Our crews spray rice for smallholders, two people to a pickup, working from narrow field banks. We need an agricultural spraying drone that they can carry, fill and launch there.

1. Volume: 150 a year. The maker is a light metalworking shop. It cannot cut or lay up carbon laminate, and all moulds together may cost at most €20,000.
2. Carry and spray 10 litres. A full load must go out within 6 minutes and cover a 4 m strip evenly. The rate must follow ground speed without changing the drop size much.
3. Hover for at least 8 minutes with a full tank.
4. Run on the packs our crews own: 22.2 V, 16 Ah, rated 25C, 212 × 82 × 66 mm, 1.95 kg each, with one keyed two-pole plug that has 8 mm contacts. Packs are changed without tools.
5. Weigh at most 20 kg ready to fly, packs in and tank empty.
6. Full thrust must be at least 1.8 times the loaded weight. If one motor stops over the crop, the craft must still come down under control.
7. Travel standing on its own feet in a space 1,300 × 700 mm and 1,050 mm high. One person makes it ready to fly without tools or loose parts.
8. Survive a level touchdown at 1 m/s with a full tank, without permanent bending.
9. Fill from a can, from above, while it stands ready to fly. The opening must be at least 40 mm.
10. Stand up to crop chemicals, rain and mud, and a rinse with a hose every evening.
11. Cost at most €3,500 in parts and labour, without packs.

# The design

**What the numbers ask for**

I plan for 16.7 kg with packs, so 26.7 kg or 262 N with ten litres. At the brief's mass limit it would be 30 kg, or 294 N. Full thrust must then reach 1.8 × 294 = 530 N. The other hard cases are a stopped motor, a loaded touchdown (½ × 26.7 kg × 1² = 13 J) and the transport space.

**Six rotors, because one may stop**

Four rotors would need 132 N each. That is possible with larger propellers, but losing one brings the craft down. Six need 88 N each, and a 584 mm propeller at 6,150 rpm should give 95 N. If one stops, the opposite one idles and four carry 294 / 4 = 74 N each, which their 95 N allows for a short time. If they had to hold the heading too, control about one axis would be weak, because the idling rotor can only push upward. The flight controller is therefore bought with a landing mode for a lost motor: it gives up heading and holds only tilt and height, so the craft may turn as it comes down. Each of the four rotors has 95 - 74 = 21 N in hand. In the worst case, with a front or rear motor out, that gives 2 × 21 N × 0.563 m = 24 N m against pitching, enough to hold 294 N that sits 80 mm off centre.

**Where the spray leaves**

A separate boom would be one more thing to fold, so the spray heads hang under four rotors. With six equal arms of 650 mm the heads would stand at ±325 and ±650 mm across the flight path, in uneven steps. I lengthen the two side arms to 910 mm, and the steps become 585, 650 and 585 mm.

Pressure nozzles are cheaper, but their drops change with flow. A 48 mm toothed disc spinning at up to 12,000 rpm sets drop size by its speed, so the pump can follow ground speed. Each head has a 1.2 mm jet: 1.13 mm² × 10 m/s at 0.5 bar × 0.75 gives 0.5 L/min. Four give 2 L/min, within the bought pump's 3.5 L/min. A sprung poppet under each jet stops the tank siphoning out.

**Arms that thrust holds shut**

The arms fold straight down. A sideways fold would put the whole thrust moment into an upright pin and its ears. Here the level pin lies 25 mm under the tube's axis, so thrust presses the arm's socket against a flat face above it. At 95 N × 0.424 m = 40 N m, that face takes about 1 kN. The thumb latch only holds up the arm's weight, about 5 N m at rest.

The pin stands 565 mm above the ground. A short arm reaches 487 mm below it and clears the ground by 78 mm. A side arm hinged at the body would put its rotor 684 mm below the pin, which is into the ground. So each side arm starts with a fixed 260 mm stub, and an elbow at its end carries the same hinge.

Disc springs load the hinge with 1.2 kN. The resulting friction, estimated at 2.6 N m, slows a falling arm and keeps a folded one down.

**Tubes and frame without carbon**

The arms' tubes are 7075, 30 mm with a 1 mm wall. The worst section is where a stub leaves the body: 95 N × 640 mm / 639 mm³ = 95 MPa, about a fifth of yield. Carbon tubes and plates would save an estimated 0.7 kg, but the shop cannot work carbon and the mass limit has room.

The body is two laser-cut plates 64 mm apart, 2 mm 7075 below and 1.5 mm 6061 above. Milled roots between them turn a side arm's moment into a pull and push of about 1 kN in the plates. The cost aim decides against a moulded shell: flat plates need no mould, and routed phenolic strips close the sides.

**Power and rotors**

Loaded hover takes about 3.9 kW. One pack holds 355 Wh, under 5.5 minutes even if drained. Two hold 710 Wh, and using 88% gives 9.6 minutes. In series they deliver 87 A in a hover; in parallel it would be 174 A, with four times the loss in the same wire.

Each rotor is driven directly by a bought outrunner of 180 rpm/V, which would run at 8,000 rpm unloaded. Hover needs 14 A × 44.4 V × 0.85 / 440 rad/s = 1.2 N m against 1.4 rated. Full thrust, at 46 A and 644 rad/s, needs 2.7 N m by the same sum, against a 2.9 peak. That 7% rests on an assumed efficiency, so the torque must be measured on a stand. With one motor out, 74 N takes 2.7 × 74 / 95 = 2.1 N m, above the rating; how long the windings bear it has to be worked out against the time to land. The 95 N rests on the lower of two 698 bearings. The controller bears 60 A against 46 A, and sits inside the hollow motor mount against a heat pad.

At full speed a blade pulls 0.042 kg × 0.12 m × 644² = 2.1 kN. Its pivot screw is therefore held at both ends, by the 7075 hub below and a cap plate above. The blades swing back along the folded arm.

**Tank, cradle and legs**

Liquid sits on the centre line under the frame, so trim changes little as it empties. A filler in the tank's roof would be hidden by the body, so a spout brings it out behind. Its cap clears the plates' edge by 8 mm, and the strainer leaves a 47 mm opening.

The tank is rotationally moulded polyethylene. A blow mould of this size would use up most of the tooling money for 150 tanks a year. The sump falls to a central outlet.

The tank rests on square tube rails between four bent 18 × 2 mm legs of 6061. Their lower ends lean 53° from upright, so they flex on landing. Standing loaded, a leg sees 65 N × 196 mm / 363 mm³ = 35 MPa, about an eighth of yield.

**Making 150 a year**

Plates are laser-cut, fittings milled or turned, and tubes sawn and drilled in jigs. Only five pieces need moulds: tank, spray disc, stalk bracket, foot and the atomizer's rubber bung. One motor mount serves all six arms, anodised red at the front to show heading. Motors, blades, controllers, pump, flow meter and flight electronics are bought.

**Wires inside, liquid outside**

Each arm's loom runs inside its tube, with slack for the fold. Hoses are tied to the outside of the arms, away from their wiring. The speed controllers are potted, and the power board must be coated. The rotors' supply has no fuse, since a blown one would drop the craft; each controller limits its own current. A chafed loom could still short ahead of its controller and burn, so each arm needs its own fuse at the power board, rated above the 60 A that its controller bears. If it blows, only one rotor stops. This is not yet met. With an estimated 20 mΩ in packs and wires, such a short draws 50.4 V / 20 mΩ = 2.5 kA. A fuse that can break this, and the room and copper for six of them on the board, have to be worked out.

**Assembly and service**

The lower plate takes the board, roots and leg sockets first. The cradle is built with pump and tank and pushed up into the sockets. Stubs, arms and stalks follow, then the top plate, tray, packs and propellers. The packs are plugged in last. With the battery tray off, a 180 mm hatch reaches the power terminals and the arms' plugs.

**Check against the brief**

The model below still lacks two changes asked for above and in point 10: the arms' fuses and the hose-proof electronics. Both hold up its release, and so do the latches' strength, the costs and the test with a motor out.

1. Volume and shop: no carbon laminate is used. The five moulds are not costed; quotes must show that they stay within €20,000.
2. Ten litres: the tank should hold about 11.5, to be tested by filling. Emptying takes 5 minutes by calculation. Flow, strip width, evenness and drop size are to be tested.
3. Hover: 9.6 minutes calculated at the planned weight, about 9 if the craft comes out 1.1 kg heavier. To be tested.
4. Packs: met. Two, 212 mm long, lie under straps between lip pads 213 mm apart, each with one keyed plug. Full thrust draws about 280 A, against 25 × 16 = 400 A.
5. Mass: 16.7 kg planned. Wiring and aluminium may bring it to 17.8 kg, still inside 20. To be weighed.
6. Thrust: 570 / 262 = 2.2 times the planned weight, or 2.1 at the heavier estimate. To be tested. With one motor out, lift and control of tilt suffice by calculation, but the motors' heating is open; the landing is to be tested and is the weakest point.
7. Transport: met, at about 1,181 × 615 × 941 mm. Latches, folds and blades work by hand and stay attached.
8. Touchdown: the legs should stay elastic to about 1.3 m/s, to be tested. A leg yields at 276 MPa × 363 mm³ / 196 mm = 511 N, after giving about 30 mm, so four take up 31 J, against 13 J at 1 m/s and 8 J from the sinking weight. The blow is about six times the weight, so each latch must hold some 30 N m; its hook and pin are still to be worked out for that.
9. Filling: met, with 47 mm at the strainer's mouth.
10. Chemicals and rinsing: rinsing is not yet met, nor is rain, and both are to be tested, as are chemicals, and mud in hinges and latches. The side strips stand in open slots, so the body sheds spray but is not sealed. The flight controller, power module, receiver, lamp, upward-facing pack sockets and all plugs in the body and the vented motor mounts must therefore be made proof against a hose jet, which adds cost and some weight. Still to be worked out are sealed plugs that pass the arms' bores, attached covers for the pack sockets when the packs are out, and a dry air path to the flight controller's barometer.
11. Cost: not costed. Parts and labour must be added up against the €3,500 before release. Flat plates, shared fittings, the simple tank mould and bought drives serve it.

Two further trade-offs remain. A long arm's tip rises about 12 mm at full thrust, and the hinge friction must be set at each nut.

design.py (build123d, millimetres) builds the pieces and their assembly, and ends with product, the parts list, where each made piece names the folder of its shop programs. Its other words: bodies: what moves as one, the first standing still; joins: how the copies of a body hold; joints: a tree, each at 0 in the pose drawn; stops: copies that meet at the end of a range; springs: their two ends; order: each copy with the way it comes from, and how far; show: about six seconds of the product at work; carries: the load of its use; yearly: how many are made in a year; spec: the ratings, loads, sizes and flows of such a product; drives: what moves each axis; tools: tool points with their payload; balances: it walks, flies, swims or balances; harnesses: wires and cables with their ends, holds and runs, cut to length. Part 1 of 4:

FILE: design.py
"""Six-rotor crop-spraying drone, 10 litres. It flies toward +y; the filler is at the rear."""

import math

from build123d import *


# Threads and stock
PITCH = {2: 0.4, 3: 0.5, 4: 0.7, 5: 0.8}
CLEAR, CLOSE = {2: 2.4, 3: 3.4, 4: 4.5}, {3: 3.2, 4: 4.2}
LOWER_T, TOP_T = 2, 1.5
PLATE_T, SHEET_T = 2.5, 2
RELIEF = 1.5  # groove behind a turned thread
CORNER_R = 5.5  # inside corners of the milled fittings

# Centre frame
LOWER_Z, FRAME_H = 550.5, 64
FLOOR_Z = LOWER_Z + LOWER_T
ROOF_Z = FLOOR_Z + FRAME_H
TOP_Z = ROOF_Z + TOP_T
PLATE_SIDE, PLATE_CORNER = 192, 208
SIDES = (270, 330, 30, 90, 150, 210)
STRIP_AT, STRIP_L = 186, 169
TAB_AT, TAB_L, TAB_SLOT = 45, 18, (19, 2.3)
POST_D, INNER_POST_R, OUTER_POST_R = 7, 110, 172
INNER_POSTS = (30, 150, 210, 330)
STUD_POST_H, STUD_L, STUD_NECK, BOARD_POST_H, POST_THREAD = 20, 7, 2.3, 10, 8
TIE_R, TIE_SLOT, TIE_GAP = 135, (6, 2.5), 10  # bridges for the looms' ties
GROMMET_HOLE = 10
PUMP_WAY, METER_WAY, MAST_WAY = (-55, -150), (55, -150), (112, -124)
HATCH_D, HATCH_WAY, HATCH_SCREW_R, HATCH_GASKET_SET, CLINCH_HOLE = 206, 180, 96.5, 1.4, 4.2  # under the tray
HOSE_TIES = [(0, -158, 180), (-168, -40, 90), (168, -40, 90)]  # x, y and heading

# Arms. Sizes along an arm start at its hinge face, heights at the tube's axis.
ARM_Z = 590
ARMS = {"right": 0, "front right": 60, "front left": 120, "left": 180, "rear left": 240, "rear right": 300}
LONG_ARMS, SHORT_ARMS, SPRAY_ARMS = (0, 3), (1, 2, 4, 5), (0, 1, 2, 3)
RED_ARMS, BLACK_ARMS = (1, 2), (0, 3, 4, 5)
ROOT_R, STUB_L, ARM_L = 220, 260, 430
TUBE_D, TUBE_WALL = 30, 1
SEAT_D, SEAT_FLOOR, WAY_D = 30.1, 5, 26
BARREL_D, BARREL_L, RIB_W, RIB_Z = 35, 50, 16, -26.5
CLAMP_Z, CLAMP_FROM_MOUTH = -22.5, (7, 21)
SAW_D, SAW_W, SAW_Z, SAW_IN = 50, 1.5, -36.5, 14
LOCK_FROM_END, LOCK_Y, LOCK_FLAT = 20, 18.1, 7
ROOT_L, ROOT_W, ROOT_FRONT, ROOT_WALL, ROOT_FLANGE = 36, 38, 7, 2.5, 6.5
ROOT_LOW, ROOT_HIGH = FLOOR_Z - ARM_Z, ROOF_Z - ARM_Z
ROOT_SCREWS = [(x, y) for x in (-17.5, -31) for y in (-9.5, 9.5)]
FORK_R, FORK_W, FORK_PLAY = 6, 32, 0.3
PIVOT_X, PIVOT_Z, PIVOT_D, JOURNAL_D = FORK_R, -25, 5, 7
FOLD, FACE_LOW, FACE_RELIEF = 90, 12, 0.4  # the socket bears on the root above FACE_LOW only
ELBOW_W, ELBOW_LOW = 38, -36
RIDGE_T, GROOVE_W, GROOVE_Z = 5, 6, 22.5
LATCH_X, LATCH_Z, LATCH_PIN_D, LATCH_W, LATCH_TAIL, HOOK_R = 12, 24.5, 4, 8, 32, 10.3
LATCH_RISE, HOOK_PLAY, HEEL_PLAY, LATCH_SLOT = ROOT_HIGH - LATCH_Z, 0.35, 0.25, LATCH_W + 0.3
LATCH_LIFT = math.degrees(math.asin((LATCH_Z - BARREL_D / 2) / math.hypot(LATCH_TAIL, LATCH_RISE)) + math.atan2(LATCH_RISE, LATCH_TAIL))
LATCH_PIN_SEAT, LATCH_EYE = LATCH_PIN_D - 0.02, LATCH_PIN_D + 0.1  # the ISO 2338 pin is pressed into the ears
PAD_L, PAD_Z, EAR_R, EAR_COVE, EAR_BROW = 31, 20, 5, 4.2, 9
# Disc springs draw the pin's shoulder onto the lug's dry bushes with 1.2 kN. Their 2.6 N m brake a falling arm and keep it folded
HINGE_BUSH_L, THRUST_D, THRUST_T, STACK_D, STACK_L = 7, 11, 1, 10, 6.2
LUG_HALF = RIB_W / 2 + THRUST_T
PIN_PLAY, PIN_L, PIN_THREAD, PIN_HEAD_H, PIN_FLATS = 0.04, 39, 10, 3.5, 5.5
PIN_GRIP, JOURNAL_L = FORK_W / 2 + LUG_HALF, FORK_W / 2 - LUG_HALF
SPRING_X, SPRING_Z, SPRING_L, SPRING_D, SPRING_WIRE, SPRING_SEAT = 25, 17, 11, 5, 0.6, 6
BUSH_X, BUSH_L, BUSH_SLIT, LOOM_D = 35, 10, 0.5, 9

# Motor mounts, from the rotor's axis
MOUNT_IN, MOUNT_OUT, MOUNT_W, MOUNT_LOW, MOUNT_HIGH = -35, 63, 60, -17.5, 23
MOUNT_BARREL, MOUNT_WALL, MOUNT_ROOF, MOUNT_CORNER, POCKET_CORNER = 40, 2, 3, 4, 14
CEILING = MOUNT_HIGH - MOUNT_ROOF
COVER_SCREWS = [(x, y) for x in (MOUNT_IN + 4, MOUNT_OUT - 4) for y in (4 - MOUNT_W / 2, MOUNT_W / 2 - 4)]
VENT_Z, VENT_RUN, VENT_DEPTH = (-11, -6, -1), 28, 4
ESC_X, ESC_SIZE, ESC_BOSS, ESC_BOSS_D, ESC_TAB = 11, (52, 34, 14), 3, 6, 3
ESC_SCREWS = [(-19, 12), (41, -12)]
PHASE_SOCKET, PHASE_PLUG = (29, 2, -5), (8, 19.2, 8.2)  # an MR60 socket's mouth in the controller, and the room for its plug
HEAT_PAD = (28, 28, 3.5)  # squeezed between controller and mount
PHASE_WAY, PHASE_WAY_SIZE = (17, 20.5), (22, 11, 3.2)  # passes the motor's plug
SMALL_ESC, SMALL_ESC_AT = (28, 13, 8), (0, 9)
ARM_TUBE_L = ARM_L + MOUNT_IN - SEAT_FLOOR
STUB_TUBE_L = STUB_L - 2 * SEAT_FLOOR

# Rotor motors and propellers
MOTOR_D, MOTOR_H, MOTOR_BASE_T, MOTOR_FACE, MOTOR_PCD = 80, 28, 6, 31, 40
STATOR_D, SHAFT_D, BEARING_D, BEARING_W, BEARING_Z = 72, 8, 19, 6, (2, 18)  # 698 bearings
HUB_PCD, HUB_D, WING_T, WING_W, HUB_CAP_T = 20, 28, 4, 18, 2.5
BLADE_AT, BLADE_PIN, BLADE_ROOT_W, BLADE_ROOT_T, WASHER_T = 27, 6, 24, 7, 1.6
WAVE_SET = 0.9
HUB_H = WING_T + BLADE_ROOT_T + WASHER_T + WAVE_SET
BOLT_SHOULDER, BOLT_THREAD, NUT_WASHER_T = HUB_H + HUB_CAP_T, 9.5, 1  # the shoulder fits reamed holes in wing and cap
BLADE_SWING = 180 - math.degrees(math.asin((HUB_D + BLADE_ROOT_W) / 2 / BLADE_AT))
PROPELLER_HEADING = 55
# 23 x 8.8 inch blade: distance from its pivot, chord, thickness, edge thickness, pitch angle
BLADE = [(12, BLADE_ROOT_W, BLADE_ROOT_T, BLADE_ROOT_T, 0), (24, 27, 6, 4.4, 7), (38, 36, 5, 2.1, 16), (54, 46, 4.5, 1.1, 20),
         (74, 51, 4.3, 0.9, 19), (98, 51, 4.1, 0.9, 16), (124, 48, 3.8, 0.9, 13.5), (152, 44, 3.4, 0.9, 11.5),
         (180, 39, 3, 0.9, 10), (208, 33, 2.6, 0.9, 8.5), (234, 27, 2.2, 0.9, 8), (252, 20, 1.8, 0.9, 7.5), (265, 11, 1.3, 0.9, 7)]
AEROFOIL = [(0, 0), (0.04, 0.5), (0.14, 0.88), (0.3, 1), (0.5, 0.88), (0.75, 0.52), (1, 0)]
LEADING_SHARE, UPPER_SHARE = 0.5, 0.85

# Stalks and atomizers. An atomizer's heights start at its head's shoulder.
STALK_X, STALK_D, STALK_L = 24.5, 25, 128
BRACKET_T, BRACKET_H, BRACKET_D, BRACKET_TOE, BRACKET_BOLT_Z = 3, 26, 30, 31, -17
BRACKET_SCREWS = [(0, -20.5), (0, 20.5), (24, 0)]
STALK_WAY_D, STALK_PORT_Z, STALK_PORT_D = 14, 62, 8
STALK_SLEEVE_D, STALK_SLEEVE_SEAT, STALK_SLEEVE_L = 5, 5.1, 24.6  # lies in both walls and keeps the bolt from crushing them
SHOULDER_Z = MOUNT_LOW - SHEET_T - BRACKET_T - STALK_L - 4
FOOT_T, PLUG_H, PLUG_D, PLUG_BORE, PLUG_SCREW_Z = 4, 16, 22.7, 16, 12
HEAD_D, HEAD_H, CAN_D, CAN_BORE, CAN_H, CAN_FLOOR = 48, 21, 23, 20.2, 42, -11
THROAT_R, THROAT_Z, HEAD_CHAMFER = 9, -14, 5
HEAD_SCREW_R, HEAD_SCREW_ANGLE, BARB_R, BARB_H = 17, 65, 17.5, 16
COLLAR_D, COLLAR_H, COLLAR_FLATS, BARB_NECK, BARB_TIP, BARB_THREAD, BARB_BORE = 8, 4, 7, 4.2, 5, 6.5, 2.5
# Each barb's jet passes 0.5 L/min at 0.5 bar. The poppet under it opens at 0.3 bar, so the tank cannot siphon out
JET_D, JET_TOP, VALVE_SEAT_H, VALVE_WELL, VALVE_LIFT, POPPET_D, POPPET_STEM, POPPET_HEAD = 1.2, 2, 1.5, 15, 0.6, 3.6, 2.6, 1.5
VALVE_SPRING_D, VALVE_WIRE, VALVE_PRELOAD, VALVE_SPRING_L = 3.2, 0.2, 2.3, VALVE_WELL - BARB_THREAD - POPPET_HEAD
FEED_D, FEED_R, SHAFT_WAY, HEAD_THREAD, BARB_TAP = 2, 10.5, 5, 7, BARB_THREAD + 1.5
SPIN_MOTOR_D, SPIN_MOTOR_L, SPIN_SCREW_GAP, SPIN_FLAT = 20, 40, 13, 1.1
DISC_D, DISC_TOP, DISC_H, DISC_VANES, DISC_TEETH = 48, -23, 12, 12, 36
DISC_KNEE, DISC_BLEND, DISC_RIM_T = 17, 8, 1.5
BUNG_H, BUNG_BORE, BUNG_SQUEEZE = 4, 2.5, 0.6

# Legs and cradle
LEG_AT, LEG_D, LEG_WALL, LEG_SEAT = 132, 18, 2, 18.2
LEG_SPLAY, LEG_BEND, LEG_BEND_R, KNEE_Z = 40, 53, 80, 160
SHOE_D, SHOE_GRIP = 24, 22
SHIN_L = (KNEE_Z - SHOE_D / 2) / math.cos(math.radians(LEG_BEND))
SLEEVE_D, SLEEVE_FLAT, SLEEVE_BACK, LEG_SOCKET_H, LEG_FLANGE_T, LEG_SOCKET_FLOOR, LEG_BOLT_DROP = 25, 11.5, 14, 30, 6, 3, 19
LEG_SCREWS = [(-4, -19), (-4, 19), (-26, 0)]
LEG_TOP = LOWER_Z - LEG_SOCKET_FLOOR
RAIL_Z, RAIL_W, RAIL_WALL, RAIL_START = 392, 16, 1.5, 20
RAIL_L = 2 * (LEG_AT - RAIL_START)
TONGUE_W, TONGUE_L, RAIL_SCREW_IN, UNDER_SCREW_IN = 12.7, 28, 8, 16  # screws from the side and from below draw each tongue tight
COLLAR_HEADING, COLLAR_FLAT = LEG_SPLAY + 90, 15.5  # the collar's screw crosses the leg on its neutral axis

# Tank. Its heights start on the rails.
TANK_Z = RAIL_Z + RAIL_W / 2
TANK_L, TANK_W, TANK_H, TANK_WALL, TANK_CORNER, TANK_EDGE = 296, 238, 144, 3, 24, 7
TANK_SHOULDER, SHOULDER_LEAN, SHOULDER_BLEND = 108, 24, 16
WELL_L, WELL_W, WELL_H, SUMP_D, SUMP_Z = 244, 220, 18, 188, -66
BOWL_D, BOWL_Z, BOWL_R = 156, -50, 20
FILLER_Y, SPOUT_W, SPOUT_TOP, SPOUT_LIP, SPOUT_ROOT = -240, 90, 120, 92, 16
NECK_D, NECK_PITCH, NECK_TOP, FILLER_D = 72, 3, 148, 50  # M72 x 3
OUTLET_D, OUTLET_PITCH, OUTLET_Z, OUTLET_BORE = 32, 2, -84, 16  # M32 x 2
FILLER_HOLE, OUTLET_HOLE, OUTLET_PAD, PILOT_H, NECK_FLANGE_T = 50, 20, 50, 2, 2  # the necks are spin-welded
CAP_D, CAP_H, CAP_T, CAP_THREAD, VENT_D = 80, 28, 3.5, 15, 4
GASKET_T, GASKET_SET, STRAINER_RIM = 2, 1.7, 1
CAP_Z = TANK_Z + NECK_TOP + GASKET_SET + CAP_T - CAP_H
OUTLET_CAP_D, OUTLET_CAP_DEPTH, OUTLET_THREAD, DROP_L, DROP_BORE = 39, 16, 11, 58, 5
TANK_PAD, TANK_PAD_X = (30, 110, 10), 70
TANK_STOP, TANK_STOP_X = (30, 14, 12), 55  # on the front and rear rails
BREATHER_HOLE = 12  # in the roof, for the air above the filler

# Pump and pipework
HOSE_D, BRANCH_D = 8, 6
TEE_D, TEE_ARM, TEE_GRIP, TEE_EYE = 14, 20, 14, 11
SUCTION_Z = TANK_Z + OUTLET_Z - GASKET_SET - DROP_L + TEE_GRIP - TEE_ARM
SUCTION_HEADING, DRAIN_L, DRAIN_BORE, DRAIN_GRIP = -60, 85, 5, 10
DRAIN_BEAD, KNOB_D, KNOB_H, KNOB_T = 5.3, 14, 13, 3
PUMP_Y, PUMP_D, PUMP_Z, PUMP_MOTOR_L, PUMP_HEAD_L, PUMP_PORT_Z, PUMP_PORT_X = -172, 44, 274, 98, 50, -36, 32
PUMP_PLATE_X, PUMP_PLATE_LOW, PUMP_FOOT_T = (-58, 36), 282, 4
PUMP_PLATE_Y = -LEG_AT - RAIL_W / 2
PUMP_SCREWS = [(x, z) for x in (-27, 27) for z in (20, 80)]
PUMP_CORNER, PUMP_LUG, PUMP_SOCKET_X, SWITCH_SIZE = 7, 20, -8, (26, 26, 14)
PUMP_HEAD_SCREWS, SWITCH_SCREWS = [(x, y) for x in (-17, 17) for y in (-17, 17)], [(-8, 8), (8, -8)]
HANGER_X, HANGER_SLEEVE = (-25, 25), 8
METER_D, METER_L, METER_Z, METER_SOCKET, RISER_TEE_Z = 20, 56, 316, (0, -14, 7), 486

# Packs, mast and electronics
PACK_L, PACK_W, PACK_H, PACK_GAP = 212, 82, 66, 4
TRAY_L, TRAY_W, TRAY_PAD_T = PACK_L + 7, 2 * PACK_W + PACK_GAP, 4
TRAY_T, TRAY_BEND_R, TRAY_LIP, TRAY_CORNER, LIP_PAD = 1.5, 1.5, 16, 10, (164, 14, 3)  # padded lips stop the packs lengthwise
TRAY_Z = TOP_Z + STUD_POST_H
PACK_Z = TRAY_Z + TRAY_T + TRAY_PAD_T
STRAP_X, STRAP_W, STRAP_T = 52, 20, 1.2
PACK_LEAD_Z, BALANCE_Z = (30, 18), 50  # red and black lead; the cells' balance socket
# Each pack has one keyed two-pole plug, whose live contacts are sunk
INLET_AT, INLET_SIZE, INLET_BELOW, INLET_FLANGE, INLET_SCREWS = (96, -102), (33, 16), 14, (54, 18, 2.5), [(-22, 0), (22, 0)]
POLES, POLE_D, PLUG_NOSE, PLUG_GRIP = [(-7, 0), (7, 0)], 8, 13, 20  # plus and minus
TIE_MOUNT, TIE_MOUNT_X = (19, 19, 4.5), 112
MAST_AT, MAST_D, MAST_L, MAST_FOOT_H, MAST_FOOT_FLOOR, MAST_SCREW_R = (134, -116), 6, 294, 32, 8, 10
MAST_SEAT_H, MAST_SEAT_GRIP, MAST_BOSS_D, MAST_SET_Z = 26, 17, 13, 5
MAST_BORE, MAST_FLANGE_D, MAST_FLANGE_T, MAST_SEAT_D, MAST_CABLE_D = 6.1, 28, 6, 32, 3.5
GNSS_D, GNSS_H = 56, 12
MAST_SEAT_Z = TOP_Z + MAST_FOOT_FLOOR + MAST_L - MAST_SEAT_GRIP
WHIP_AT, WHIP_L, WHIP_LEAN, SMA_D, SMA_PITCH = (-134, 120), 292, 5, 6.35, 0.706  # SMA, 1/4-36
LAMP_X, LAMP_Z, LAMP_SIZE, LAMP_WINDOW = 35, 598, (24, 24, 7), (14, 10)
BOARD_D, BOARD_T, SOCKET_R, SUPPLY_HOLE = 160, 2, 71, 5.5
TERMINAL_D, TERMINAL_H, TERMINAL_THREAD, LUG_T = 10, 12, 9, 1.2
SIGNAL_TURN, BETWEEN = 17, 38  # degrees from an arm's power socket to its signal socket, and to the free place beyond
BOARD_HOLES = [(x, y) for x in (-40, 40) for y in (-23, 23)]
BOARD_Z = FLOOR_Z + BOARD_POST_H
DECK_Z, DECK_SIZE = BOARD_Z + BOARD_T + STUD_POST_H, (92, 58)
CONTROLLER_SIZE, MODULE_SIZE, RECEIVER_SIZE = (72, 46, 18), (54, 34, 15), (44, 26, 13)
MODULE_AT, RECEIVER_AT = (0, 140), (141, 150)  # x and y; radius and heading
# The flight controller's JST GH sockets: ways, place and the way each looks
CONTROLLER_PORTS = {"pulses": (9, (-36, 4), (-1, 0)), "radio": (5, (-22, 23), (0, 1)), "supply": (6, (0, 23), (0, 1)),
                    "flow": (3, (-16, -23), (0, -1)), "lamp": (4, (0, -23), (0, -1)), "gnss": (8, (20, -23), (0, -1))}
PORT_Z = 8
VOLTS, FULL_VOLTS = 44.4, 50.4
ROTOR_AMPS, PHASE_AMPS, SPIN_AMPS, PUMP_AMPS, MODULE_AMPS, PACK_AMPS = 14, 19, 0.4, 1.4, 0.2, 87  # hovering with a full tank

BASE = (Align.CENTER, Align.CENTER, Align.MIN)
HANG = (Align.CENTER, Align.CENTER, Align.MAX)
UP, DOWN = (0, 0, 1), (0, 0, -1)


# ---------------------------------------------------------------- features

def polar(r, angle):
    return r * math.cos(math.radians(angle)), r * math.sin(math.radians(angle))


def outline(corners, plane=Plane.XY):
    """A sketch through corners (u, v), or (u, v, radius) where they are round."""
    with BuildSketch(plane) as sketch:
        with BuildLine():
            Polyline([c[:2] for c in corners], close=True)
        make_face()
        for u, v, r in (c for c in corners if len(c) == 3):
            fillet(sketch.vertices().sort_by_distance((u, v, 0))[0], r)
    return sketch.sketch


def turned(corners, mode=Mode.ADD):
    """Revolves corners (radius, z) about Z."""
    revolve(outline(corners, Plane.XZ), Axis.Z, mode=mode)


def across(corners, width, mode=Mode.ADD, y=0):
    """Extrudes corners (x, z) evenly to both sides of y."""
    extrude(outline(corners, Plane.XZ.offset(-y)), width / 2, both=True, mode=mode)


def boss(at, along, d, length, mode=Mode.ADD):
    with Locations(Plane(at, z_dir=along)):
        Cylinder(d / 2, length, align=BASE, mode=mode)


def hole(at, along, d, depth):
    boss(at, along, d, depth, Mode.SUBTRACT)


def blind_thread(at, along, d, depth):
    """A tapped hole, drilled three pitches deeper than its thread."""
    hole(at, along, d, depth)
    hole(at, along, d - PITCH[d], depth + 3 * PITCH[d])


def lead_in(at, along, d, size=0.5):
    with Locations(Plane(at, z_dir=along)):
        Cone(d / 2 + size, d / 2, size, align=BASE, mode=Mode.SUBTRACT)


def pierce(places, d):
    """Round holes in the open sketch."""
    with Locations(*places):
        Circle(d / 2, mode=Mode.SUBTRACT)


def ring(outer, inner, height):
    with BuildPart() as piece:
        Cylinder(outer / 2, height, align=BASE)
        hole((0, 0, 0), UP, inner, height)
    return piece.part


def soft_block(size, radius):
    with BuildPart() as block:
        with BuildSketch():
            RectangleRounded(*size[:2], radius)
        extrude(amount=size[2])
    return block.part


# ---------------------------------------------------------------- places

ROOTS = [Rot(0, 0, a) * Pos(ROOT_R, 0, ARM_Z) for a in ARMS.values()]
HINGES = [root * Pos(STUB_L * (k in LONG_ARMS), 0, 0) for k, root in enumerate(ROOTS)]
MOUNTS = [hinge * Pos(ARM_L, 0, 0) for hinge in HINGES]
MOTORS = [mount * Pos(0, 0, MOUNT_HIGH) for mount in MOUNTS]
BELLS = [motor * Rot(0, 0, PROPELLER_HEADING - a) for motor, a in zip(MOTORS, ARMS.values())]
HUBS = [bell * Pos(0, 0, MOTOR_FACE) for bell in BELLS]
BLADE_PIVOTS = [[hub * Rot(0, 0, a) * Pos(BLADE_AT, 0, WING_T) for a in (0, 180)] for hub in HUBS]
BRACKETS = [MOUNTS[k] * Pos(STALK_X, 0, MOUNT_LOW - SHEET_T) for k in SPRAY_ARMS]
HEADS = [MOUNTS[k] * Pos(0, 0, SHOULDER_Z) for k in SPRAY_ARMS]
QUARTERS = [(1, 1), (-1, 1), (-1, -1), (1, -1)]
LEGS = [Pos(i * LEG_AT, j * LEG_AT, 0) * Rot(0, 0, j * (90 - i * (90 - LEG_SPLAY))) for i, j in QUARTERS]
CORNERS = [Pos(i * LEG_AT, j * LEG_AT, RAIL_Z) * Rot(90 - 90 * j, 90 - 90 * i, 0) for i, j in QUARTERS]
RAILS = [Rot(0, 0, a) * Pos(0, -LEG_AT, RAIL_Z) for a in (0, 90, 180, 270)]
STRIPS = [Rot(0, 0, a + 90) * Pos(0, SHEET_T / 2 - STRIP_AT, FLOOR_Z) * Rot(90, 0, 0) for a in SIDES]
TRAY_POSTS = [polar(INNER_POST_R, a) for a in INNER_POSTS]
EDGE_POSTS = [polar(OUTER_POST_R, a) for a in SIDES]
TEE_SIDES = (30, 150)
BRANCH_TEES = [Pos(*polar(OUTER_POST_R, a), LOWER_Z - TEE_D / 2) * Rot(0, flip, 0) * Pos(TEE_EYE, 0, 0) for a, flip in zip(TEE_SIDES, (0, 180))]
ROOT_HOLES = [tuple((root * Pos(x, y)).position)[:2] for root in ROOTS for x, y in ROOT_SCREWS]
LEG_HOLES = [tuple((leg * Pos(x, y)).position)[:2] for leg in LEGS for x, y in LEG_SCREWS]
MOTOR_HOLES = [polar(MOTOR_PCD / 2, a) for a in range(0, 360, 90)]
HUB_HOLES = [polar(HUB_PCD / 2, a) for a in range(45, 360, 90)]
HEAD_HOLES = [polar(HEAD_SCREW_R, s * HEAD_SCREW_ANGLE) for s in (-1, 1)]
SPIN_HOLES = [(0, s * SPIN_SCREW_GAP / 2) for s in (-1, 1)]
SUPPLY_PADS = [polar(SOCKET_R, BETWEEN - a) for a in (60, 0)]
HATCH_HOLES = [polar(HATCH_SCREW_R, a) for a in ARMS.values()]
INLETS = [Pos(INLET_AT[0], side * INLET_AT[1], TOP_Z) * Rot(0, 0, turn) for side, turn in ((1, 0), (-1, 180))]
MAST_HOLES = [polar(MAST_SCREW_R, a) for a in (30, 150, 270)]
MAST = Pos(*MAST_AT, 0)
TANK = Pos(0, 0, TANK_Z)
PUMP = Pos(0, PUMP_Y, PUMP_Z)
SUCTION_TEE = Pos(0, 0, SUCTION_Z) * Rot(0, 0, SUCTION_HEADING)
METER = LEGS[3] * Pos((LEG_D + METER_D) / 2, 0, METER_Z)
RISER_TEE = LEGS[3] * Pos((LEG_D + TEE_D) / 2, 0, RISER_TEE_Z) * Rot(0, 0, 45) * Rot(0, 90, 0)
CONTROLLER = Pos(0, 0, DECK_Z + SHEET_T)
MODULE = Pos(*MODULE_AT, FLOOR_Z)
RECEIVER = Rot(0, 0, RECEIVER_AT[1]) * Pos(RECEIVER_AT[0], 0, FLOOR_Z) * Rot(0, 0, 90)
LAMP = Pos(LAMP_X, -STRIP_AT - SHEET_T / 2, LAMP_Z) * Rot(90, 0, 0)
# Each tube seat: its frame, where its floor and its mouth lie
SEATS = ([(hinge, SEAT_FLOOR, BARREL_L) for hinge in HINGES] + [(mount, MOUNT_IN, MOUNT_IN - MOUNT_BARREL) for mount in MOUNTS]
         + [(ROOTS[k], SEAT_FLOOR, BARREL_L) for k in LONG_ARMS] + [(HINGES[k], -SEAT_FLOOR, -BARREL_L) for k in LONG_ARMS])


# ---------------------------------------------------------------- centre frame

def frame_plate_sketch():
    with BuildSketch() as sketch:
        RegularPolygon(PLATE_SIDE, 6, major_radius=False)
        RegularPolygon(PLATE_CORNER, 6, major_radius=False, rotation=30, mode=Mode.INTERSECT)
        fillet(sketch.vertices(), 8)
        pierce(ROOT_HOLES + TRAY_POSTS + EDGE_POSTS, CLEAR[3])
        with PolarLocations(STRIP_AT, 6, 30), Locations((0, -TAB_AT), (0, TAB_AT)):
            RectangleRounded(*TAB_SLOT, 0.4, rotation=90, mode=Mode.SUBTRACT)
    return sketch.sketch


def make_lower_plate():
    with BuildPart() as plate:
        with BuildSketch():
            add(frame_plate_sketch())
            pierce(BOARD_HOLES, CLEAR[3])
            pierce(LEG_HOLES, CLEAR[4])
            pierce([PUMP_WAY, METER_WAY], GROMMET_HOLE)
            with Locations(*PolarLocations(TIE_R, 6), *[Pos(x, y) * Rot(0, 0, a) for x, y, a in HOSE_TIES]), GridLocations(0, TIE_GAP, 1, 2):
                SlotOverall(*TIE_SLOT, mode=Mode.SUBTRACT)
        extrude(amount=LOWER_T)
    return plate.part


def make_top_plate():
    with BuildPart() as plate:
        with BuildSketch():
            add(frame_plate_sketch())
            Circle(HATCH_WAY / 2, mode=Mode.SUBTRACT)
            pierce(HATCH_HOLES, CLINCH_HOLE)
            pierce([MAST_WAY], GROMMET_HOLE)
            pierce([WHIP_AT], 6.5)  # SMA bulkhead
            with Locations(MAST_AT):
                pierce(MAST_HOLES, CLEAR[3])
            with Locations(*[Pos(0, 0, -TOP_Z) * inlet for inlet in INLETS]):
                RectangleRounded(INLET_SIZE[0] + 0.4, INLET_SIZE[1] + 0.4, 3, mode=Mode.SUBTRACT)
                pierce(INLET_SCREWS, CLEAR[3])
        extrude(amount=TOP_T)
    return plate.part


def make_hatch():
    with BuildPart() as hatch:
        with BuildSketch():
            Circle(HATCH_D / 2)
            pierce(HATCH_HOLES, CLEAR[3])
        extrude(amount=SHEET_T)
    return hatch.part


def make_hatch_gasket():
    with BuildPart() as gasket:
        with BuildSketch():
            Circle(HATCH_D / 2)
            Circle(HATCH_WAY / 2, mode=Mode.SUBTRACT)
            pierce(HATCH_HOLES, CLEAR[4])
        extrude(amount=GASKET_T)
    return gasket.part


def make_side_strip(window=False):
    with BuildPart() as strip:
        with BuildSketch():
            with Locations((0, FRAME_H / 2)):
                Rectangle(STRIP_L, FRAME_H)
            for y, height, turn in ((0, LOWER_T, 180), (FRAME_H, TOP_T, 0)):
                with Locations((-TAB_AT, y), (TAB_AT, y)):
                    Trapezoid(TAB_L, height, 45, rotation=turn, align=(Align.CENTER, Align.MIN))
            if window:
                with Locations((LAMP_X, LAMP_Z - FLOOR_Z)):
                    RectangleRounded(*LAMP_WINDOW, 3, mode=Mode.SUBTRACT)
        extrude(amount=SHEET_T)
    return strip.part


def make_lamp_strip():
    return make_side_strip(window=True)


def post_blank(height):
    r = POST_D / 2
    turned([(0, 0), (r - 0.3, 0), (r, 0.3), (r, height - 0.3), (r - 0.3, height), (0, height)])


def make_spacer_post():
    with BuildPart() as post:
        post_blank(FRAME_H)
        blind_thread((0, 0, 0), UP, 3, POST_THREAD)
        blind_thread((0, 0, FRAME_H), DOWN, 3, POST_THREAD)
    return post.part


def make_board_post():
    with BuildPart() as post:
        post_blank(BOARD_POST_H)
        hole((0, 0, 0), UP, 3, BOARD_POST_H)
    return post.part


def make_stud_post():
    with BuildPart() as post:
        post_blank(STUD_POST_H)
        turned([(0, -STUD_L), (1.1, -STUD_L), (1.5, 0.4 - STUD_L), (1.5, -RELIEF), (STUD_NECK / 2, -RELIEF), (STUD_NECK / 2, 0), (0, 0)])
        blind_thread((0, 0, STUD_POST_H), DOWN, 3, POST_THREAD)
    return post.part


def make_deck():
    with BuildPart() as deck:
        with BuildSketch():
            RectangleRounded(*DECK_SIZE, 6)
            pierce(BOARD_HOLES, CLEAR[3])
        extrude(amount=SHEET_T)
    return deck.part


def make_battery_tray():
    inner, outer, back = TRAY_L / 2, TRAY_L / 2 + TRAY_T, TRAY_BEND_R + TRAY_T
    with BuildPart() as tray:
        across([(-outer, TRAY_LIP), (-outer, 0, back), (outer, 0, back), (outer, TRAY_LIP),
                (inner, TRAY_LIP), (inner, TRAY_T, TRAY_BEND_R), (-inner, TRAY_T, TRAY_BEND_R), (-inner, TRAY_LIP)], TRAY_W)
        fillet(tray.edges().filter_by(Axis.X).group_by(Axis.Z)[-1], TRAY_CORNER)
        with BuildSketch():
            with Locations(*TRAY_POSTS):
                Circle(CLEAR[3] / 2)
            with GridLocations(56, PACK_W, 3, 2):
                RectangleRounded(42, 54, 8)
        extrude(amount=TRAY_T, mode=Mode.SUBTRACT)
    return tray.part


def make_battery_pad():
    with BuildPart() as pad:
        with BuildSketch():
            RectangleRounded(PACK_L - 34, TRAY_W - 6, 8)
            with GridLocations(0, PACK_W, 1, 2):
                RectangleRounded(150, 48, 8, mode=Mode.SUBTRACT)
        extrude(amount=TRAY_PAD_T)
    return pad.part


def make_lip_pad():
    return soft_block(LIP_PAD, 3)


def make_power_board():
    with BuildPart() as board:
        with BuildSketch():
            Circle(BOARD_D / 2)
            pierce(BOARD_HOLES, CLOSE[3])
            pierce(SUPPLY_PADS, SUPPLY_HOLE)
        extrude(amount=BOARD_T)
    return board.part


# ---------------------------------------------------------------- folding arms

def barrel_sketch(x, low, high=0):
    """A tube seat's section at x: the barrel, a flat for the lock screw, a rib down to low and one up to high."""
    with BuildSketch(Plane.YZ.offset(x)) as sketch:
        Circle(BARREL_D / 2)
        with Locations((0, (low + high) / 2)):
            Rectangle(RIB_W, high - low)
        Polygon(polar(BARREL_D / 2 - 0.5, -36), (LOCK_Y, -LOCK_FLAT / 2), (LOCK_Y, LOCK_FLAT / 2), polar(BARREL_D / 2 - 0.5, 36), align=None)
        fillet([v for v in sketch.vertices() if abs(abs(v.X) - RIB_W / 2) < 0.01 and abs(v.Y) < BARREL_D / 2], CORNER_R)
    return sketch.sketch


def clamp_places(floor, mouth):
    return [mouth - math.copysign(back, mouth - floor) for back in CLAMP_FROM_MOUTH]


def lock_place(floor, mouth):
    return floor + math.copysign(LOCK_FROM_END, mouth - floor)


def tube_seat(floor, mouth):
    """Bores a barrel and slits it. Two screws draw it shut, and a third enters the tube's wall to clock it."""
    out = math.copysign(1, mouth - floor)
    hole((mouth, 0, 0), (-out, 0, 0), SEAT_D, abs(mouth - floor))
    lead_in((mouth, 0, 0), (-out, 0, 0), SEAT_D)
    with BuildSketch(Plane.XZ) as slit:
        with Locations((mouth, SAW_Z)):
            SlotCenterToCenter(2 * SAW_IN, SAW_D)
    extrude(slit.sketch, SAW_W / 2, both=True, mode=Mode.SUBTRACT)
    for x in clamp_places(floor, mouth):
        hole((x, 0, CLAMP_Z), (0, 1, 0), CLEAR[3], RIB_W / 2)
        hole((x, 0, CLAMP_Z), (0, -1, 0), 3, RIB_W / 2)
    hole((lock_place(floor, mouth), 0, 0), (0, 1, 0), 3, LOCK_Y)


def root_block():
    """The hollow block that stands between the plates."""
    middle = (ROOT_LOW + ROOT_HIGH) / 2
    with BuildSketch(Plane.YZ.offset(-ROOT_L)) as block:
        with Locations((0, middle)):
            RectangleRounded(ROOT_W, FRAME_H, 2)
    extrude(block.sketch, ROOT_L)
    with BuildSketch(Plane.YZ.offset(-ROOT_L)) as pocket:
        with Locations((0, middle)):
            RectangleRounded(ROOT_W - 2 * ROOT_WALL, FRAME_H - 2 * ROOT_FLANGE, CORNER_R)
    extrude(pocket.sketch, ROOT_L - ROOT_FRONT, mode=Mode.SUBTRACT)
    for x, y in ROOT_SCREWS:
        hole((x, y, ROOT_LOW), UP, 3, FRAME_H)


def hinge_fork():
    """Two ears under the hinge face. Thrust presses the socket against that face, so the latch bears only the arm's weight."""
    with BuildSketch(Plane.XZ) as ear:
        with Locations((PIVOT_X, PIVOT_Z)):
            Circle(FORK_R)
            Rectangle(PIVOT_X, 2 * FORK_R, align=(Align.MAX, Align.CENTER))
            Circle(PIVOT_D / 2, mode=Mode.SUBTRACT)
    extrude(ear.sketch, FORK_W / 2, both=True)
    with Locations((PIVOT_X, FORK_PLAY / 2, PIVOT_Z)):
        Box(2 * FORK_R, 2 * LUG_HALF + FORK_PLAY, 2 * FORK_R, mode=Mode.SUBTRACT)
    hole((PIVOT_X, 0, PIVOT_Z), (0, 1, 0), JOURNAL_D, FORK_W / 2)
    hole((0, 0, 0), (-1, 0, 0), WAY_D, ROOT_FRONT)
    lead_in((0, 0, 0), (-1, 0, 0), WAY_D, 1)


def make_hinge_root():
    with BuildPart() as root:
        root_block()
        hinge_fork()
        with Locations((-RIDGE_T - GROOVE_W / 2, 0, GROOVE_Z)):
            Box(GROOVE_W, ROOT_W, ROOT_HIGH - GROOVE_Z, align=BASE, mode=Mode.SUBTRACT)
    return root.part


def make_stub_root():
    with BuildPart() as root:
        root_block()
        extrude(barrel_sketch(0, RIB_Z), BARREL_L)
        hole((SEAT_FLOOR, 0, 0), (-1, 0, 0), WAY_D, SEAT_FLOOR + ROOT_FRONT)
        tube_seat(SEAT_FLOOR, BARREL_L)
    return root.part


def make_elbow():
    with BuildPart() as elbow:
        with BuildSketch(Plane.YZ):
            with Locations((0, (ELBOW_LOW + ROOT_HIGH) / 2)):
                RectangleRounded(ELBOW_W, ROOT_HIGH - ELBOW_LOW, 10)
        extrude(amount=-RIDGE_T)
        extrude(barrel_sketch(0, RIB_Z), -BARREL_L)
        extrude(barrel_sketch(0, RIB_Z, GROOVE_Z), -RIDGE_T - GROOVE_W)
        hinge_fork()
        tube_seat(-SEAT_FLOOR, -BARREL_L)
    return elbow.part


def make_arm_socket():
    low, high, ear_end = PIVOT_Z - FORK_R, LATCH_Z + EAR_R, LATCH_X + EAR_R
    with BuildPart() as socket:
        extrude(barrel_sketch(0, low), BARREL_L)
        extrude(barrel_sketch(0, low, high), PAD_L)
        across([(0, FACE_LOW), (FACE_RELIEF, FACE_LOW), (FACE_RELIEF, low + FACE_RELIEF, FORK_R - FACE_RELIEF), (PIVOT_X + 1, low + FACE_RELIEF), (2 * PIVOT_X, low),
                (BARREL_L, low), (BARREL_L, PAD_Z), (ear_end, PAD_Z, EAR_COVE), (ear_end, high, EAR_R), (0, high, EAR_BROW)], ROOT_W, Mode.INTERSECT)
        with Locations((PAD_L / 2, 0, PAD_Z)):
            Box(PAD_L, LATCH_SLOT, high - PAD_Z, align=BASE, mode=Mode.SUBTRACT)
        hole((0, 0, 0), (1, 0, 0), WAY_D, SEAT_FLOOR)
        lead_in((0, 0, 0), (1, 0, 0), WAY_D, 1)
        tube_seat(SEAT_FLOOR, BARREL_L)
        hole((PIVOT_X, -RIB_W / 2, PIVOT_Z), (0, 1, 0), JOURNAL_D, RIB_W)
        hole((LATCH_X, -RIB_W / 2, LATCH_Z), (0, 1, 0), LATCH_PIN_SEAT, RIB_W)
        hole((SPRING_X, 0, SPRING_Z), UP, SPRING_SEAT, PAD_Z - SPRING_Z)
    return socket.part


def make_latch():
    """Drawn flat about its pin. The ridge's edge bears above the pin, so the arm's weight draws the hook shut.
    With the arm folded, the heel rests in the socket and sets the hook's ramp to ride over the ridge."""
    inner, tip, belly = RIDGE_T + HOOK_PLAY, GROOVE_Z - ROOT_HIGH, PAD_Z + HEEL_PLAY - LATCH_Z
    heel, back = inner - LATCH_X, LATCH_RISE + EAR_R
    with BuildPart() as latch:
        with BuildSketch() as side:
            with Locations((-LATCH_X, LATCH_RISE)):
                Circle(HOOK_R)
                Circle(inner, mode=Mode.SUBTRACT)
                Rectangle(2 * HOOK_R, HOOK_R, align=(Align.CENTER, Align.MAX), mode=Mode.SUBTRACT)
                Polygon((-HOOK_R, 0), (-inner - 1.4, tip), (-inner, tip), (-inner, 0), align=None)
            add(outline([(heel, LATCH_RISE), (heel, belly, 0.5), (1.7, belly, 4), (8, LATCH_RISE, 3), (LATCH_TAIL, LATCH_RISE), (LATCH_TAIL + 3, back + 2, 1),
                         (LATCH_TAIL - 9, back, 12), (-EAR_R, back)]))
            fillet(side.vertices().sort_by_distance((-3, back, 0))[0], 3)
            Circle(LATCH_EYE / 2, mode=Mode.SUBTRACT)
        extrude(amount=LATCH_W / 2, both=True)
        hole((SPRING_X - LATCH_X, 0, 0), (0, 1, 0), SPRING_SEAT, SPRING_Z + SPRING_L - LATCH_Z)
    return latch.part


def make_latch_spring():
    return ring(SPRING_D, SPRING_D - 2 * SPRING_WIRE, SPRING_L)


def make_loom_bush():
    """Slit, to wrap round the finished loom, whose plugs pass every bore of the arm. A finger pushes it into the tube."""
    r = TUBE_D / 2 - TUBE_WALL + BUNG_SQUEEZE
    with BuildPart() as bush:
        with BuildSketch():
            Circle(r)
            Circle(LOOM_D / 2, mode=Mode.SUBTRACT)
            Rectangle(r, BUSH_SLIT, align=(Align.MIN, Align.CENTER), mode=Mode.SUBTRACT)
        extrude(amount=BUSH_L)
    return bush.part


def make_hinge_pin(stock=0):
    """From its shoulder. stock: what is left on shank and journal for grinding."""
    r, journal, top = (PIVOT_D - PIN_PLAY) / 2, (JOURNAL_D - PIN_PLAY) / 2, JOURNAL_L + PIN_HEAD_H
    step = [(r, -PIN_GRIP - 1), (r + stock, -PIN_GRIP - 1)] if stock else []
    with BuildPart() as pin:
        turned([(0, -PIN_L), (r - 0.5, -PIN_L), (r, 0.5 - PIN_L), *step, (r + stock, 0), (journal + stock, 0),
                (journal + stock, top - 0.4 - stock), (journal - 0.4, top), (0, top)])
        with Locations((0, 0, JOURNAL_L)), GridLocations(0, PIN_FLATS + 2, 1, 2):
            Box(JOURNAL_D, 2, PIN_HEAD_H, align=BASE, mode=Mode.SUBTRACT)
    return pin.part


def make_hinge_bush():
    bore, seat, end = PIVOT_D / 2, (JOURNAL_D + 0.03) / 2, THRUST_T - HINGE_BUSH_L
    with BuildPart() as bush:
        turned([(bore, end), (seat - 0.3, end), (seat, end + 0.5), (seat, 0), (THRUST_D / 2, 0), (THRUST_D / 2, THRUST_T), (bore, THRUST_T)])
    return bush.part


def make_arm_tube(length=ARM_TUBE_L):
    with BuildPart() as tube:
        boss((0, 0, 0), (1, 0, 0), TUBE_D, length)
        hole((0, 0, 0), (1, 0, 0), TUBE_D - 2 * TUBE_WALL, length)
        for x in (LOCK_FROM_END, length - LOCK_FROM_END):
            hole((x, 0, 0), (0, 1, 0), CLOSE[3], TUBE_D)
    return tube.part


def make_stub_tube():
    return make_arm_tube(STUB_TUBE_L)


def mount_sketch(z, inset, radius):
    with BuildSketch(Plane.XY.offset(z)) as sketch:
        with Locations(((MOUNT_IN + MOUNT_OUT) / 2, 0)):
            RectangleRounded(MOUNT_OUT - MOUNT_IN - 2 * inset, MOUNT_W - 2 * inset, radius)
    return sketch.sketch


def make_motor_mount():
    with BuildPart() as mount:
        extrude(mount_sketch(MOUNT_LOW, 0, MOUNT_CORNER), MOUNT_HIGH - MOUNT_LOW)
        extrude(barrel_sketch(MOUNT_IN, RIB_Z), -MOUNT_BARREL)
        extrude(mount_sketch(MOUNT_LOW, MOUNT_WALL, POCKET_CORNER), CEILING - MOUNT_LOW, mode=Mode.SUBTRACT)
        hole((MOUNT_IN, 0, 0), (1, 0, 0), WAY_D, MOUNT_WALL)
        tube_seat(MOUNT_IN, MOUNT_IN - MOUNT_BARREL)
        for x, y in ESC_SCREWS:
            boss((x, y, CEILING), DOWN, ESC_BOSS_D, ESC_BOSS)
            hole((x, y, MOUNT_HIGH), DOWN, 3, MOUNT_ROOF + ESC_BOSS)
        for x, y in MOTOR_HOLES:
            hole((x, y, CEILING), UP, CLEAR[4], MOUNT_ROOF)
        for x, y in COVER_SCREWS:
            blind_thread((x, y, MOUNT_LOW), UP, 3, POST_THREAD)
        with BuildSketch(Plane.XY.offset(CEILING)), Locations(PHASE_WAY):
            RectangleRounded(*PHASE_WAY_SIZE)
        extrude(amount=MOUNT_ROOF, mode=Mode.SUBTRACT)
        with BuildSketch(*[Plane.XY.offset(z) for z in VENT_Z]):
            with Locations((VENT_RUN / 2, 0)), GridLocations(0, MOUNT_W + SAW_D - 2 * VENT_DEPTH, 1, 2):
                SlotCenterToCenter(VENT_RUN, SAW_D)
        extrude(amount=SAW_W, mode=Mode.SUBTRACT)
    return mount.part


def make_mount_cover():
    with BuildPart() as cover:
        with BuildSketch():
            add(mount_sketch(0, 0, MOUNT_CORNER))
            pierce(COVER_SCREWS, CLEAR[3])
            with Locations((STALK_X, 0)):
                pierce(BRACKET_SCREWS, CLEAR[3])
                Circle(STALK_WAY_D / 2, mode=Mode.SUBTRACT)
            with Locations((-11, 0)), GridLocations(7, 0, 5, 1):
                SlotOverall(36, 3.5, rotation=90, mode=Mode.SUBTRACT)
        extrude(amount=SHEET_T)
    return cover.part


# ---------------------------------------------------------------- rotors

def make_motor_base():
    top = BEARING_Z[1] + BEARING_W
    with BuildPart() as base:
        turned([(BEARING_D / 2, 0), (MOTOR_D / 2 - 3, 0), (MOTOR_D / 2 - 1, 2), (MOTOR_D / 2 - 1, MOTOR_BASE_T), (12, MOTOR_BASE_T), (12, top),
                (BEARING_D / 2, top), (BEARING_D / 2, BEARING_Z[1]), (8.5, BEARING_Z[1]), (8.5, BEARING_Z[0] + BEARING_W),
                (BEARING_D / 2, BEARING_Z[0] + BEARING_W)])
        for x, y in MOTOR_HOLES:
            hole((x, y, 0), UP, 4, MOTOR_BASE_T)
    return base.part


def make_motor_stator():
    with BuildPart() as stator:  # 24 wound teeth
        with BuildSketch(Plane.XY.offset(9)):
            Circle(22)
            with PolarLocations(28, 24):
                Rectangle(STATOR_D - 56.2, 3)
            Circle(12, mode=Mode.SUBTRACT)
        extrude(amount=13)
        with Locations((0, 0, 7)), PolarLocations(28.5, 24):
            Box(11, 5.6, 17, align=BASE)
    return stator.part


def make_motor_bell():
    r, top = MOTOR_D / 2, BEARING_Z[1] + BEARING_W
    with BuildPart() as bell:
        turned([(0, 0.4), (SHAFT_D / 2, 0.4), (SHAFT_D / 2, 1.2), (3.6, 1.2), (3.6, BEARING_Z[0]), (SHAFT_D / 2, BEARING_Z[0]), (SHAFT_D / 2, top),
                (5.5, top), (5.5, top + 0.6), (15, top + 0.6), (15, MOTOR_H - 2.5), (r - 1.5, MOTOR_H - 2.5), (r - 1.5, 7), (r, 7), (r, MOTOR_H - 1.5),
                (r - 1.5, MOTOR_H), (17, MOTOR_H), (HUB_D / 2, MOTOR_FACE), (SHAFT_D / 2 - 0.02, MOTOR_FACE), (SHAFT_D / 2 - 0.02, MOTOR_FACE + 3.5),
                (3.5, MOTOR_FACE + 4), (0, MOTOR_FACE + 4)])
        with Locations((0, 0, 9)), PolarLocations(STATOR_D / 2 + 1.7, 28):
            Box(2.4, 6, 13, align=BASE)  # magnets
        with BuildSketch(Plane.XY.offset(MOTOR_H)):
            with PolarLocations(0, 6):
                add(outline([(21, -6, 2), (33, -12, 3), (33, 12, 3), (21, 6, 2)]))
        extrude(amount=-2.5, mode=Mode.SUBTRACT)
        for x, y in HUB_HOLES:
            hole((x, y, MOTOR_FACE), DOWN, 3, 7)
    return bell.part


def hub_sketch(pin_hole=BLADE_PIN):
    with BuildSketch() as sketch:
        Circle(HUB_D / 2)
        SlotCenterToCenter(2 * BLADE_AT, WING_W)
        fillet([v for v in sketch.vertices() if abs(v.X) < HUB_D / 2 and abs(abs(v.Y) - WING_W / 2) < 0.01], CORNER_R)
        pierce(HUB_HOLES, CLEAR[3])
        pierce([(-BLADE_AT, 0), (BLADE_AT, 0)], pin_hole)
    return sketch.sketch


def make_propeller_hub():
    with BuildPart() as hub:
        extrude(hub_sketch(), WING_T)
        with BuildSketch():
            Circle(HUB_D / 2)
            pierce(HUB_HOLES, CLEAR[3])
        extrude(amount=HUB_H)
        hole((0, 0, 0), UP, SHAFT_D, HUB_H)
        lead_in((0, 0, 0), UP, SHAFT_D)
        for side in (-1, 1):
            lead_in((side * BLADE_AT, 0, 0), UP, BLADE_PIN)
    return hub.part


def make_propeller_cap(pin_hole=BLADE_PIN):
    with BuildPart() as cap:
        extrude(hub_sketch(pin_hole), HUB_CAP_T)
    return cap.part

def make_ccw_blade():
    """Turns anticlockwise seen from above: its leading edge is toward +y."""
    with BuildPart() as blade:
        for x, chord, thick, edge, angle in BLADE:
            stations = [(chord * (LEADING_SHARE - u), (thick - edge) * f) for u, f in AEROFOIL]
            rise = math.tan(math.radians(angle))
            upper = [(y, y * rise + edge / 2 + t * UPPER_SHARE) for y, t in stations]
            lower = [(y, y * rise - edge / 2 - t * (1 - UPPER_SHARE)) for y, t in reversed(stations)]
            with BuildSketch(Plane.YZ.offset(x)):
                with BuildLine():
                    add(Edge.make_spline(upper, parameters=[u for u, _ in AEROFOIL]))
                    Line(upper[-1], lower[0])
                    add(Edge.make_spline(lower, parameters=[1 - u for u, _ in reversed(AEROFOIL)]))
                    Line(lower[-1], upper[0])
                make_face()
        loft()
        with BuildSketch():
            Circle(BLADE_ROOT_W / 2)
            Rectangle(BLADE[0][0], BLADE_ROOT_W, align=(Align.MIN, Align.CENTER))
            Circle(BLADE_PIN / 2 + 0.03, mode=Mode.SUBTRACT)  # the bore of its moulded-in steel bush
        extrude(amount=BLADE_ROOT_T / 2, both=True)
    return blade.part


def make_cw_blade():
    with BuildPart() as blade:
        add(make_ccw_blade())
        mirror(about=Plane.XZ, mode=Mode.REPLACE)
    return blade.part


def make_blade_bolt():
    r, tip = (BLADE_PIN - 0.02) / 2, -BOLT_SHOULDER - BOLT_THREAD
    with BuildPart() as bolt:
        turned([(0, tip), (2, tip), (2.5, tip + 0.5), (2.5, -BOLT_SHOULDER), (r, -BOLT_SHOULDER), (r, 0), (5, 0), (5, 2.1), (4.6, 2.5), (0, 2.5)])
        key_socket(2.5, 3, 2)
    return bolt.part


def make_heat_pad():
    with BuildPart() as pad:
        Box(*HEAT_PAD, align=HANG)
    return pad.part


def make_rotor_controller():
    length, width, height = ESC_SIZE
    with BuildPart() as esc:
        with Locations((ESC_X, 0, 0)):
            Box(length, width, height, align=HANG)
        with Locations((ESC_X, 0, -height)), GridLocations(0, 4, 1, 8):
            Box(length, 2.4, 4, align=BASE, mode=Mode.SUBTRACT)
        with Locations(PHASE_SOCKET):
            Box(*PHASE_PLUG, align=(Align.MAX, Align.CENTER, Align.CENTER), mode=Mode.SUBTRACT)
            Box(length, PHASE_PLUG[1] + 1.6, 2 * height, align=(Align.MIN, Align.CENTER, Align.CENTER), mode=Mode.SUBTRACT)
        with BuildSketch():
            with Locations(*ESC_SCREWS):
                RectangleRounded(10, 7, 2)
            pierce(ESC_SCREWS, CLEAR[3])
        extrude(amount=-ESC_TAB)
    return esc.part


# ---------------------------------------------------------------- atomizers

def make_stalk_bracket(drilled=True):
    draft = (BRACKET_H - BRACKET_T) * math.tan(math.radians(0.6))
    bore = STALK_D / 2 + 0.05
    with BuildPart() as bracket:
        extrude(outline([(-17, -12, 8), (-4, -27, 5), (6, -26, 5), (BRACKET_TOE + 1, -9, 4), (BRACKET_TOE + 1, 9, 4), (6, 26, 5), (-4, 27, 5), (-17, 12, 8)]),
                -BRACKET_T, dir=UP)
        turned([(0, -BRACKET_H), (BRACKET_D / 2, -BRACKET_H), (BRACKET_D / 2 + draft, -BRACKET_T), (0, -BRACKET_T)])
        for y in (-6.5, 6.5):
            loft([outline([(10, y - t), (toe, y - t), (toe, y + t), (10, y + t)], Plane.XY.offset(z))
                  for z, toe, t in ((-BRACKET_T, BRACKET_TOE, 1.15), (1 - BRACKET_H, 14.5, 0.85))])
        turned([(0, -BRACKET_H), (bore + draft + 0.5, -BRACKET_H), (bore + draft, 0.5 - BRACKET_H), (bore, -BRACKET_T), (0, -BRACKET_T)], Mode.SUBTRACT)
        hole((0, 0, 0), DOWN, STALK_WAY_D, BRACKET_T)
        for x, y in BRACKET_SCREWS:
            hole((x, y, 0), DOWN, CLEAR[3], BRACKET_T)
        if drilled:
            hole((0, -BRACKET_D, BRACKET_BOLT_Z), (0, 1, 0), CLOSE[3], 2 * BRACKET_D)
    return bracket.part


def make_stalk():
    with BuildPart() as stalk:
        Cylinder(STALK_D / 2, STALK_L, align=BASE)
        hole((0, 0, 0), UP, STALK_D - 2 * TUBE_WALL, STALK_L)
        hole((0, -STALK_D, STALK_L + BRACKET_T + BRACKET_BOLT_Z), (0, 1, 0), STALK_SLEEVE_SEAT, 2 * STALK_D)
        hole((0, 0, PLUG_SCREW_Z - FOOT_T), (1, 0, 0), CLOSE[3], STALK_D)
        hole((0, 0, STALK_PORT_Z - FOOT_T), (-1, 0, 0), STALK_PORT_D, STALK_D)
    return stalk.part


def make_stalk_sleeve():
    return ring(STALK_SLEEVE_D, CLOSE[3], STALK_SLEEVE_L)


def make_stalk_foot():
    top = FOOT_T + PLUG_H
    with BuildPart() as foot:
        with BuildSketch() as plan:
            with BuildLine(mode=Mode.PRIVATE):
                horns = CenterArc((0, 0), HEAD_SCREW_R, -HEAD_SCREW_ANGLE, 2 * HEAD_SCREW_ANGLE)
            SlotArc(horns, 2 * HEAD_SCREW_R - CAN_D - 0.8)
            with Locations((STALK_X, 0)):
                Circle(STALK_D / 2)
            fillet([v for v in plan.vertices() if HEAD_SCREW_R < v.X < STALK_X], CORNER_R)
            pierce(HEAD_HOLES, CLEAR[3])
        extrude(amount=FOOT_T)
        boss((STALK_X, 0, FOOT_T), UP, PLUG_D, PLUG_H)
        chamfer(foot.edges().group_by(Axis.Z)[-1], 0.5)
        hole((STALK_X, 0, top), DOWN, PLUG_BORE, PLUG_H)
        hole((STALK_X, 0, 0), UP, CLEAR[3], FOOT_T)  # drain
        hole((STALK_X, 0, PLUG_SCREW_Z), (1, 0, 0), 3, PLUG_D)
    return foot.part


def make_atomizer_head():
    r, can, bore = HEAD_D / 2, CAN_D / 2, CAN_BORE / 2
    with BuildPart() as head:
        turned([(SHAFT_WAY / 2, THROAT_Z), (THROAT_R, THROAT_Z), (THROAT_R + HEAD_H + THROAT_Z, -HEAD_H), (r - HEAD_CHAMFER, -HEAD_H), (r, HEAD_CHAMFER - HEAD_H),
                (r, -7, 6), (r - 2.5, 0), (can, 0), (can, CAN_H), (bore + 0.4, CAN_H), (bore, CAN_H - 0.4), (bore, CAN_FLOOR), (SHAFT_WAY / 2, CAN_FLOOR)])
        for x, y in SPIN_HOLES:
            hole((x, y, THROAT_Z), UP, CLEAR[2], CAN_FLOOR - THROAT_Z)
        for x, y in HEAD_HOLES:
            blind_thread((x, y, 0), DOWN, 3, HEAD_THREAD)
        hole((-BARB_R, 0, 0), DOWN, 5, BARB_TAP)
        hole((-BARB_R, 0, 0), DOWN, 5 - PITCH[5], VALVE_WELL)
        # The feed slants in from the valve's well and pours near the disc's middle
        hole((1 - FEED_R, 0, THROAT_Z + THROAT_R - FEED_R - 1), (-1, 0, 1), FEED_D, (BARB_R - FEED_R + 1) * math.sqrt(2))
    return head.part


def make_hose_barb():
    bore, edge = BARB_BORE / 2, BARB_H - BARB_TIP
    with BuildPart() as barb:  # M5, for hose of 4 bore
        turned([(bore, JET_TOP), (JET_D / 2, JET_TOP), (JET_D / 2, VALVE_SEAT_H - BARB_THREAD), (bore, VALVE_SEAT_H - BARB_THREAD),
                (bore, -BARB_THREAD), (2, -BARB_THREAD), (2.5, 0.5 - BARB_THREAD), (2.5, -RELIEF), (1.95, -RELIEF), (1.95, 0), (COLLAR_D / 2, 0), (COLLAR_D / 2, COLLAR_H),
                (BARB_NECK / 2, COLLAR_H), (BARB_NECK / 2, edge), (2.6, edge), (2.6, edge + 0.5), (1.9, BARB_H), (bore, BARB_H)])
        with GridLocations(0, COLLAR_FLATS + 2, 1, 2):
            Box(COLLAR_D, 2, COLLAR_H, align=BASE, mode=Mode.SUBTRACT)
    return barb.part


def make_poppet():
    """From the circle on which its cone meets the barb's edge."""
    seat, r, stem, tail = BARB_BORE / 2, POPPET_D / 2, POPPET_STEM / 2, BARB_THREAD + VALVE_LIFT - VALVE_WELL
    with BuildPart() as poppet:
        turned([(0, tail), (stem - 0.3, tail), (stem, tail + 0.3), (stem, -POPPET_HEAD), (r, -POPPET_HEAD), (r, seat - r), (seat - 0.6, 0.6), (0, 0.6)])
    return poppet.part


def make_valve_spring():
    return ring(VALVE_SPRING_D, VALVE_SPRING_D - 2 * VALVE_WIRE, VALVE_SPRING_L)


def make_spray_disc():
    """From its rim down. Vanes spin the liquid up; it spreads to a film on the cone's blend, and leaves the flat rim's teeth level, clear of the head."""
    r = DISC_D / 2
    with BuildPart() as disc:
        turned([(0, -DISC_H), (4.5, -DISC_H), (DISC_KNEE + 0.5, -DISC_RIM_T, DISC_BLEND - DISC_RIM_T), (r, -DISC_RIM_T), (r, 0), (DISC_KNEE, 0, DISC_BLEND),
                (4.6, 2.3 - DISC_H), (3.5, 2.3 - DISC_H), (3.3, 0), (0, 0)])
        with BuildSketch(*[Plane.XZ.rotated((0, 0, 360 * k / DISC_VANES)) for k in range(DISC_VANES)]):
            Polygon((7, -8.4), (12.6, -4), (8, -5), (7, -6), align=None)
        extrude(amount=0.5, both=True)
        with BuildSketch():
            with PolarLocations(r + 0.3, DISC_TEETH, 180 / DISC_TEETH):
                Circle(1.3)
        extrude(amount=-DISC_RIM_T, mode=Mode.SUBTRACT)
        with BuildSketch():
            Circle(1.55)
            with Locations((SPIN_FLAT + 0.05, 0)):
                Rectangle(2, 4, align=(Align.MIN, Align.CENTER), mode=Mode.SUBTRACT)
        extrude(amount=-DISC_H, mode=Mode.SUBTRACT)
        turned([(0, -DISC_H), (1.7, -DISC_H), (1.55, -3), (0, -3)], Mode.SUBTRACT)
    return disc.part
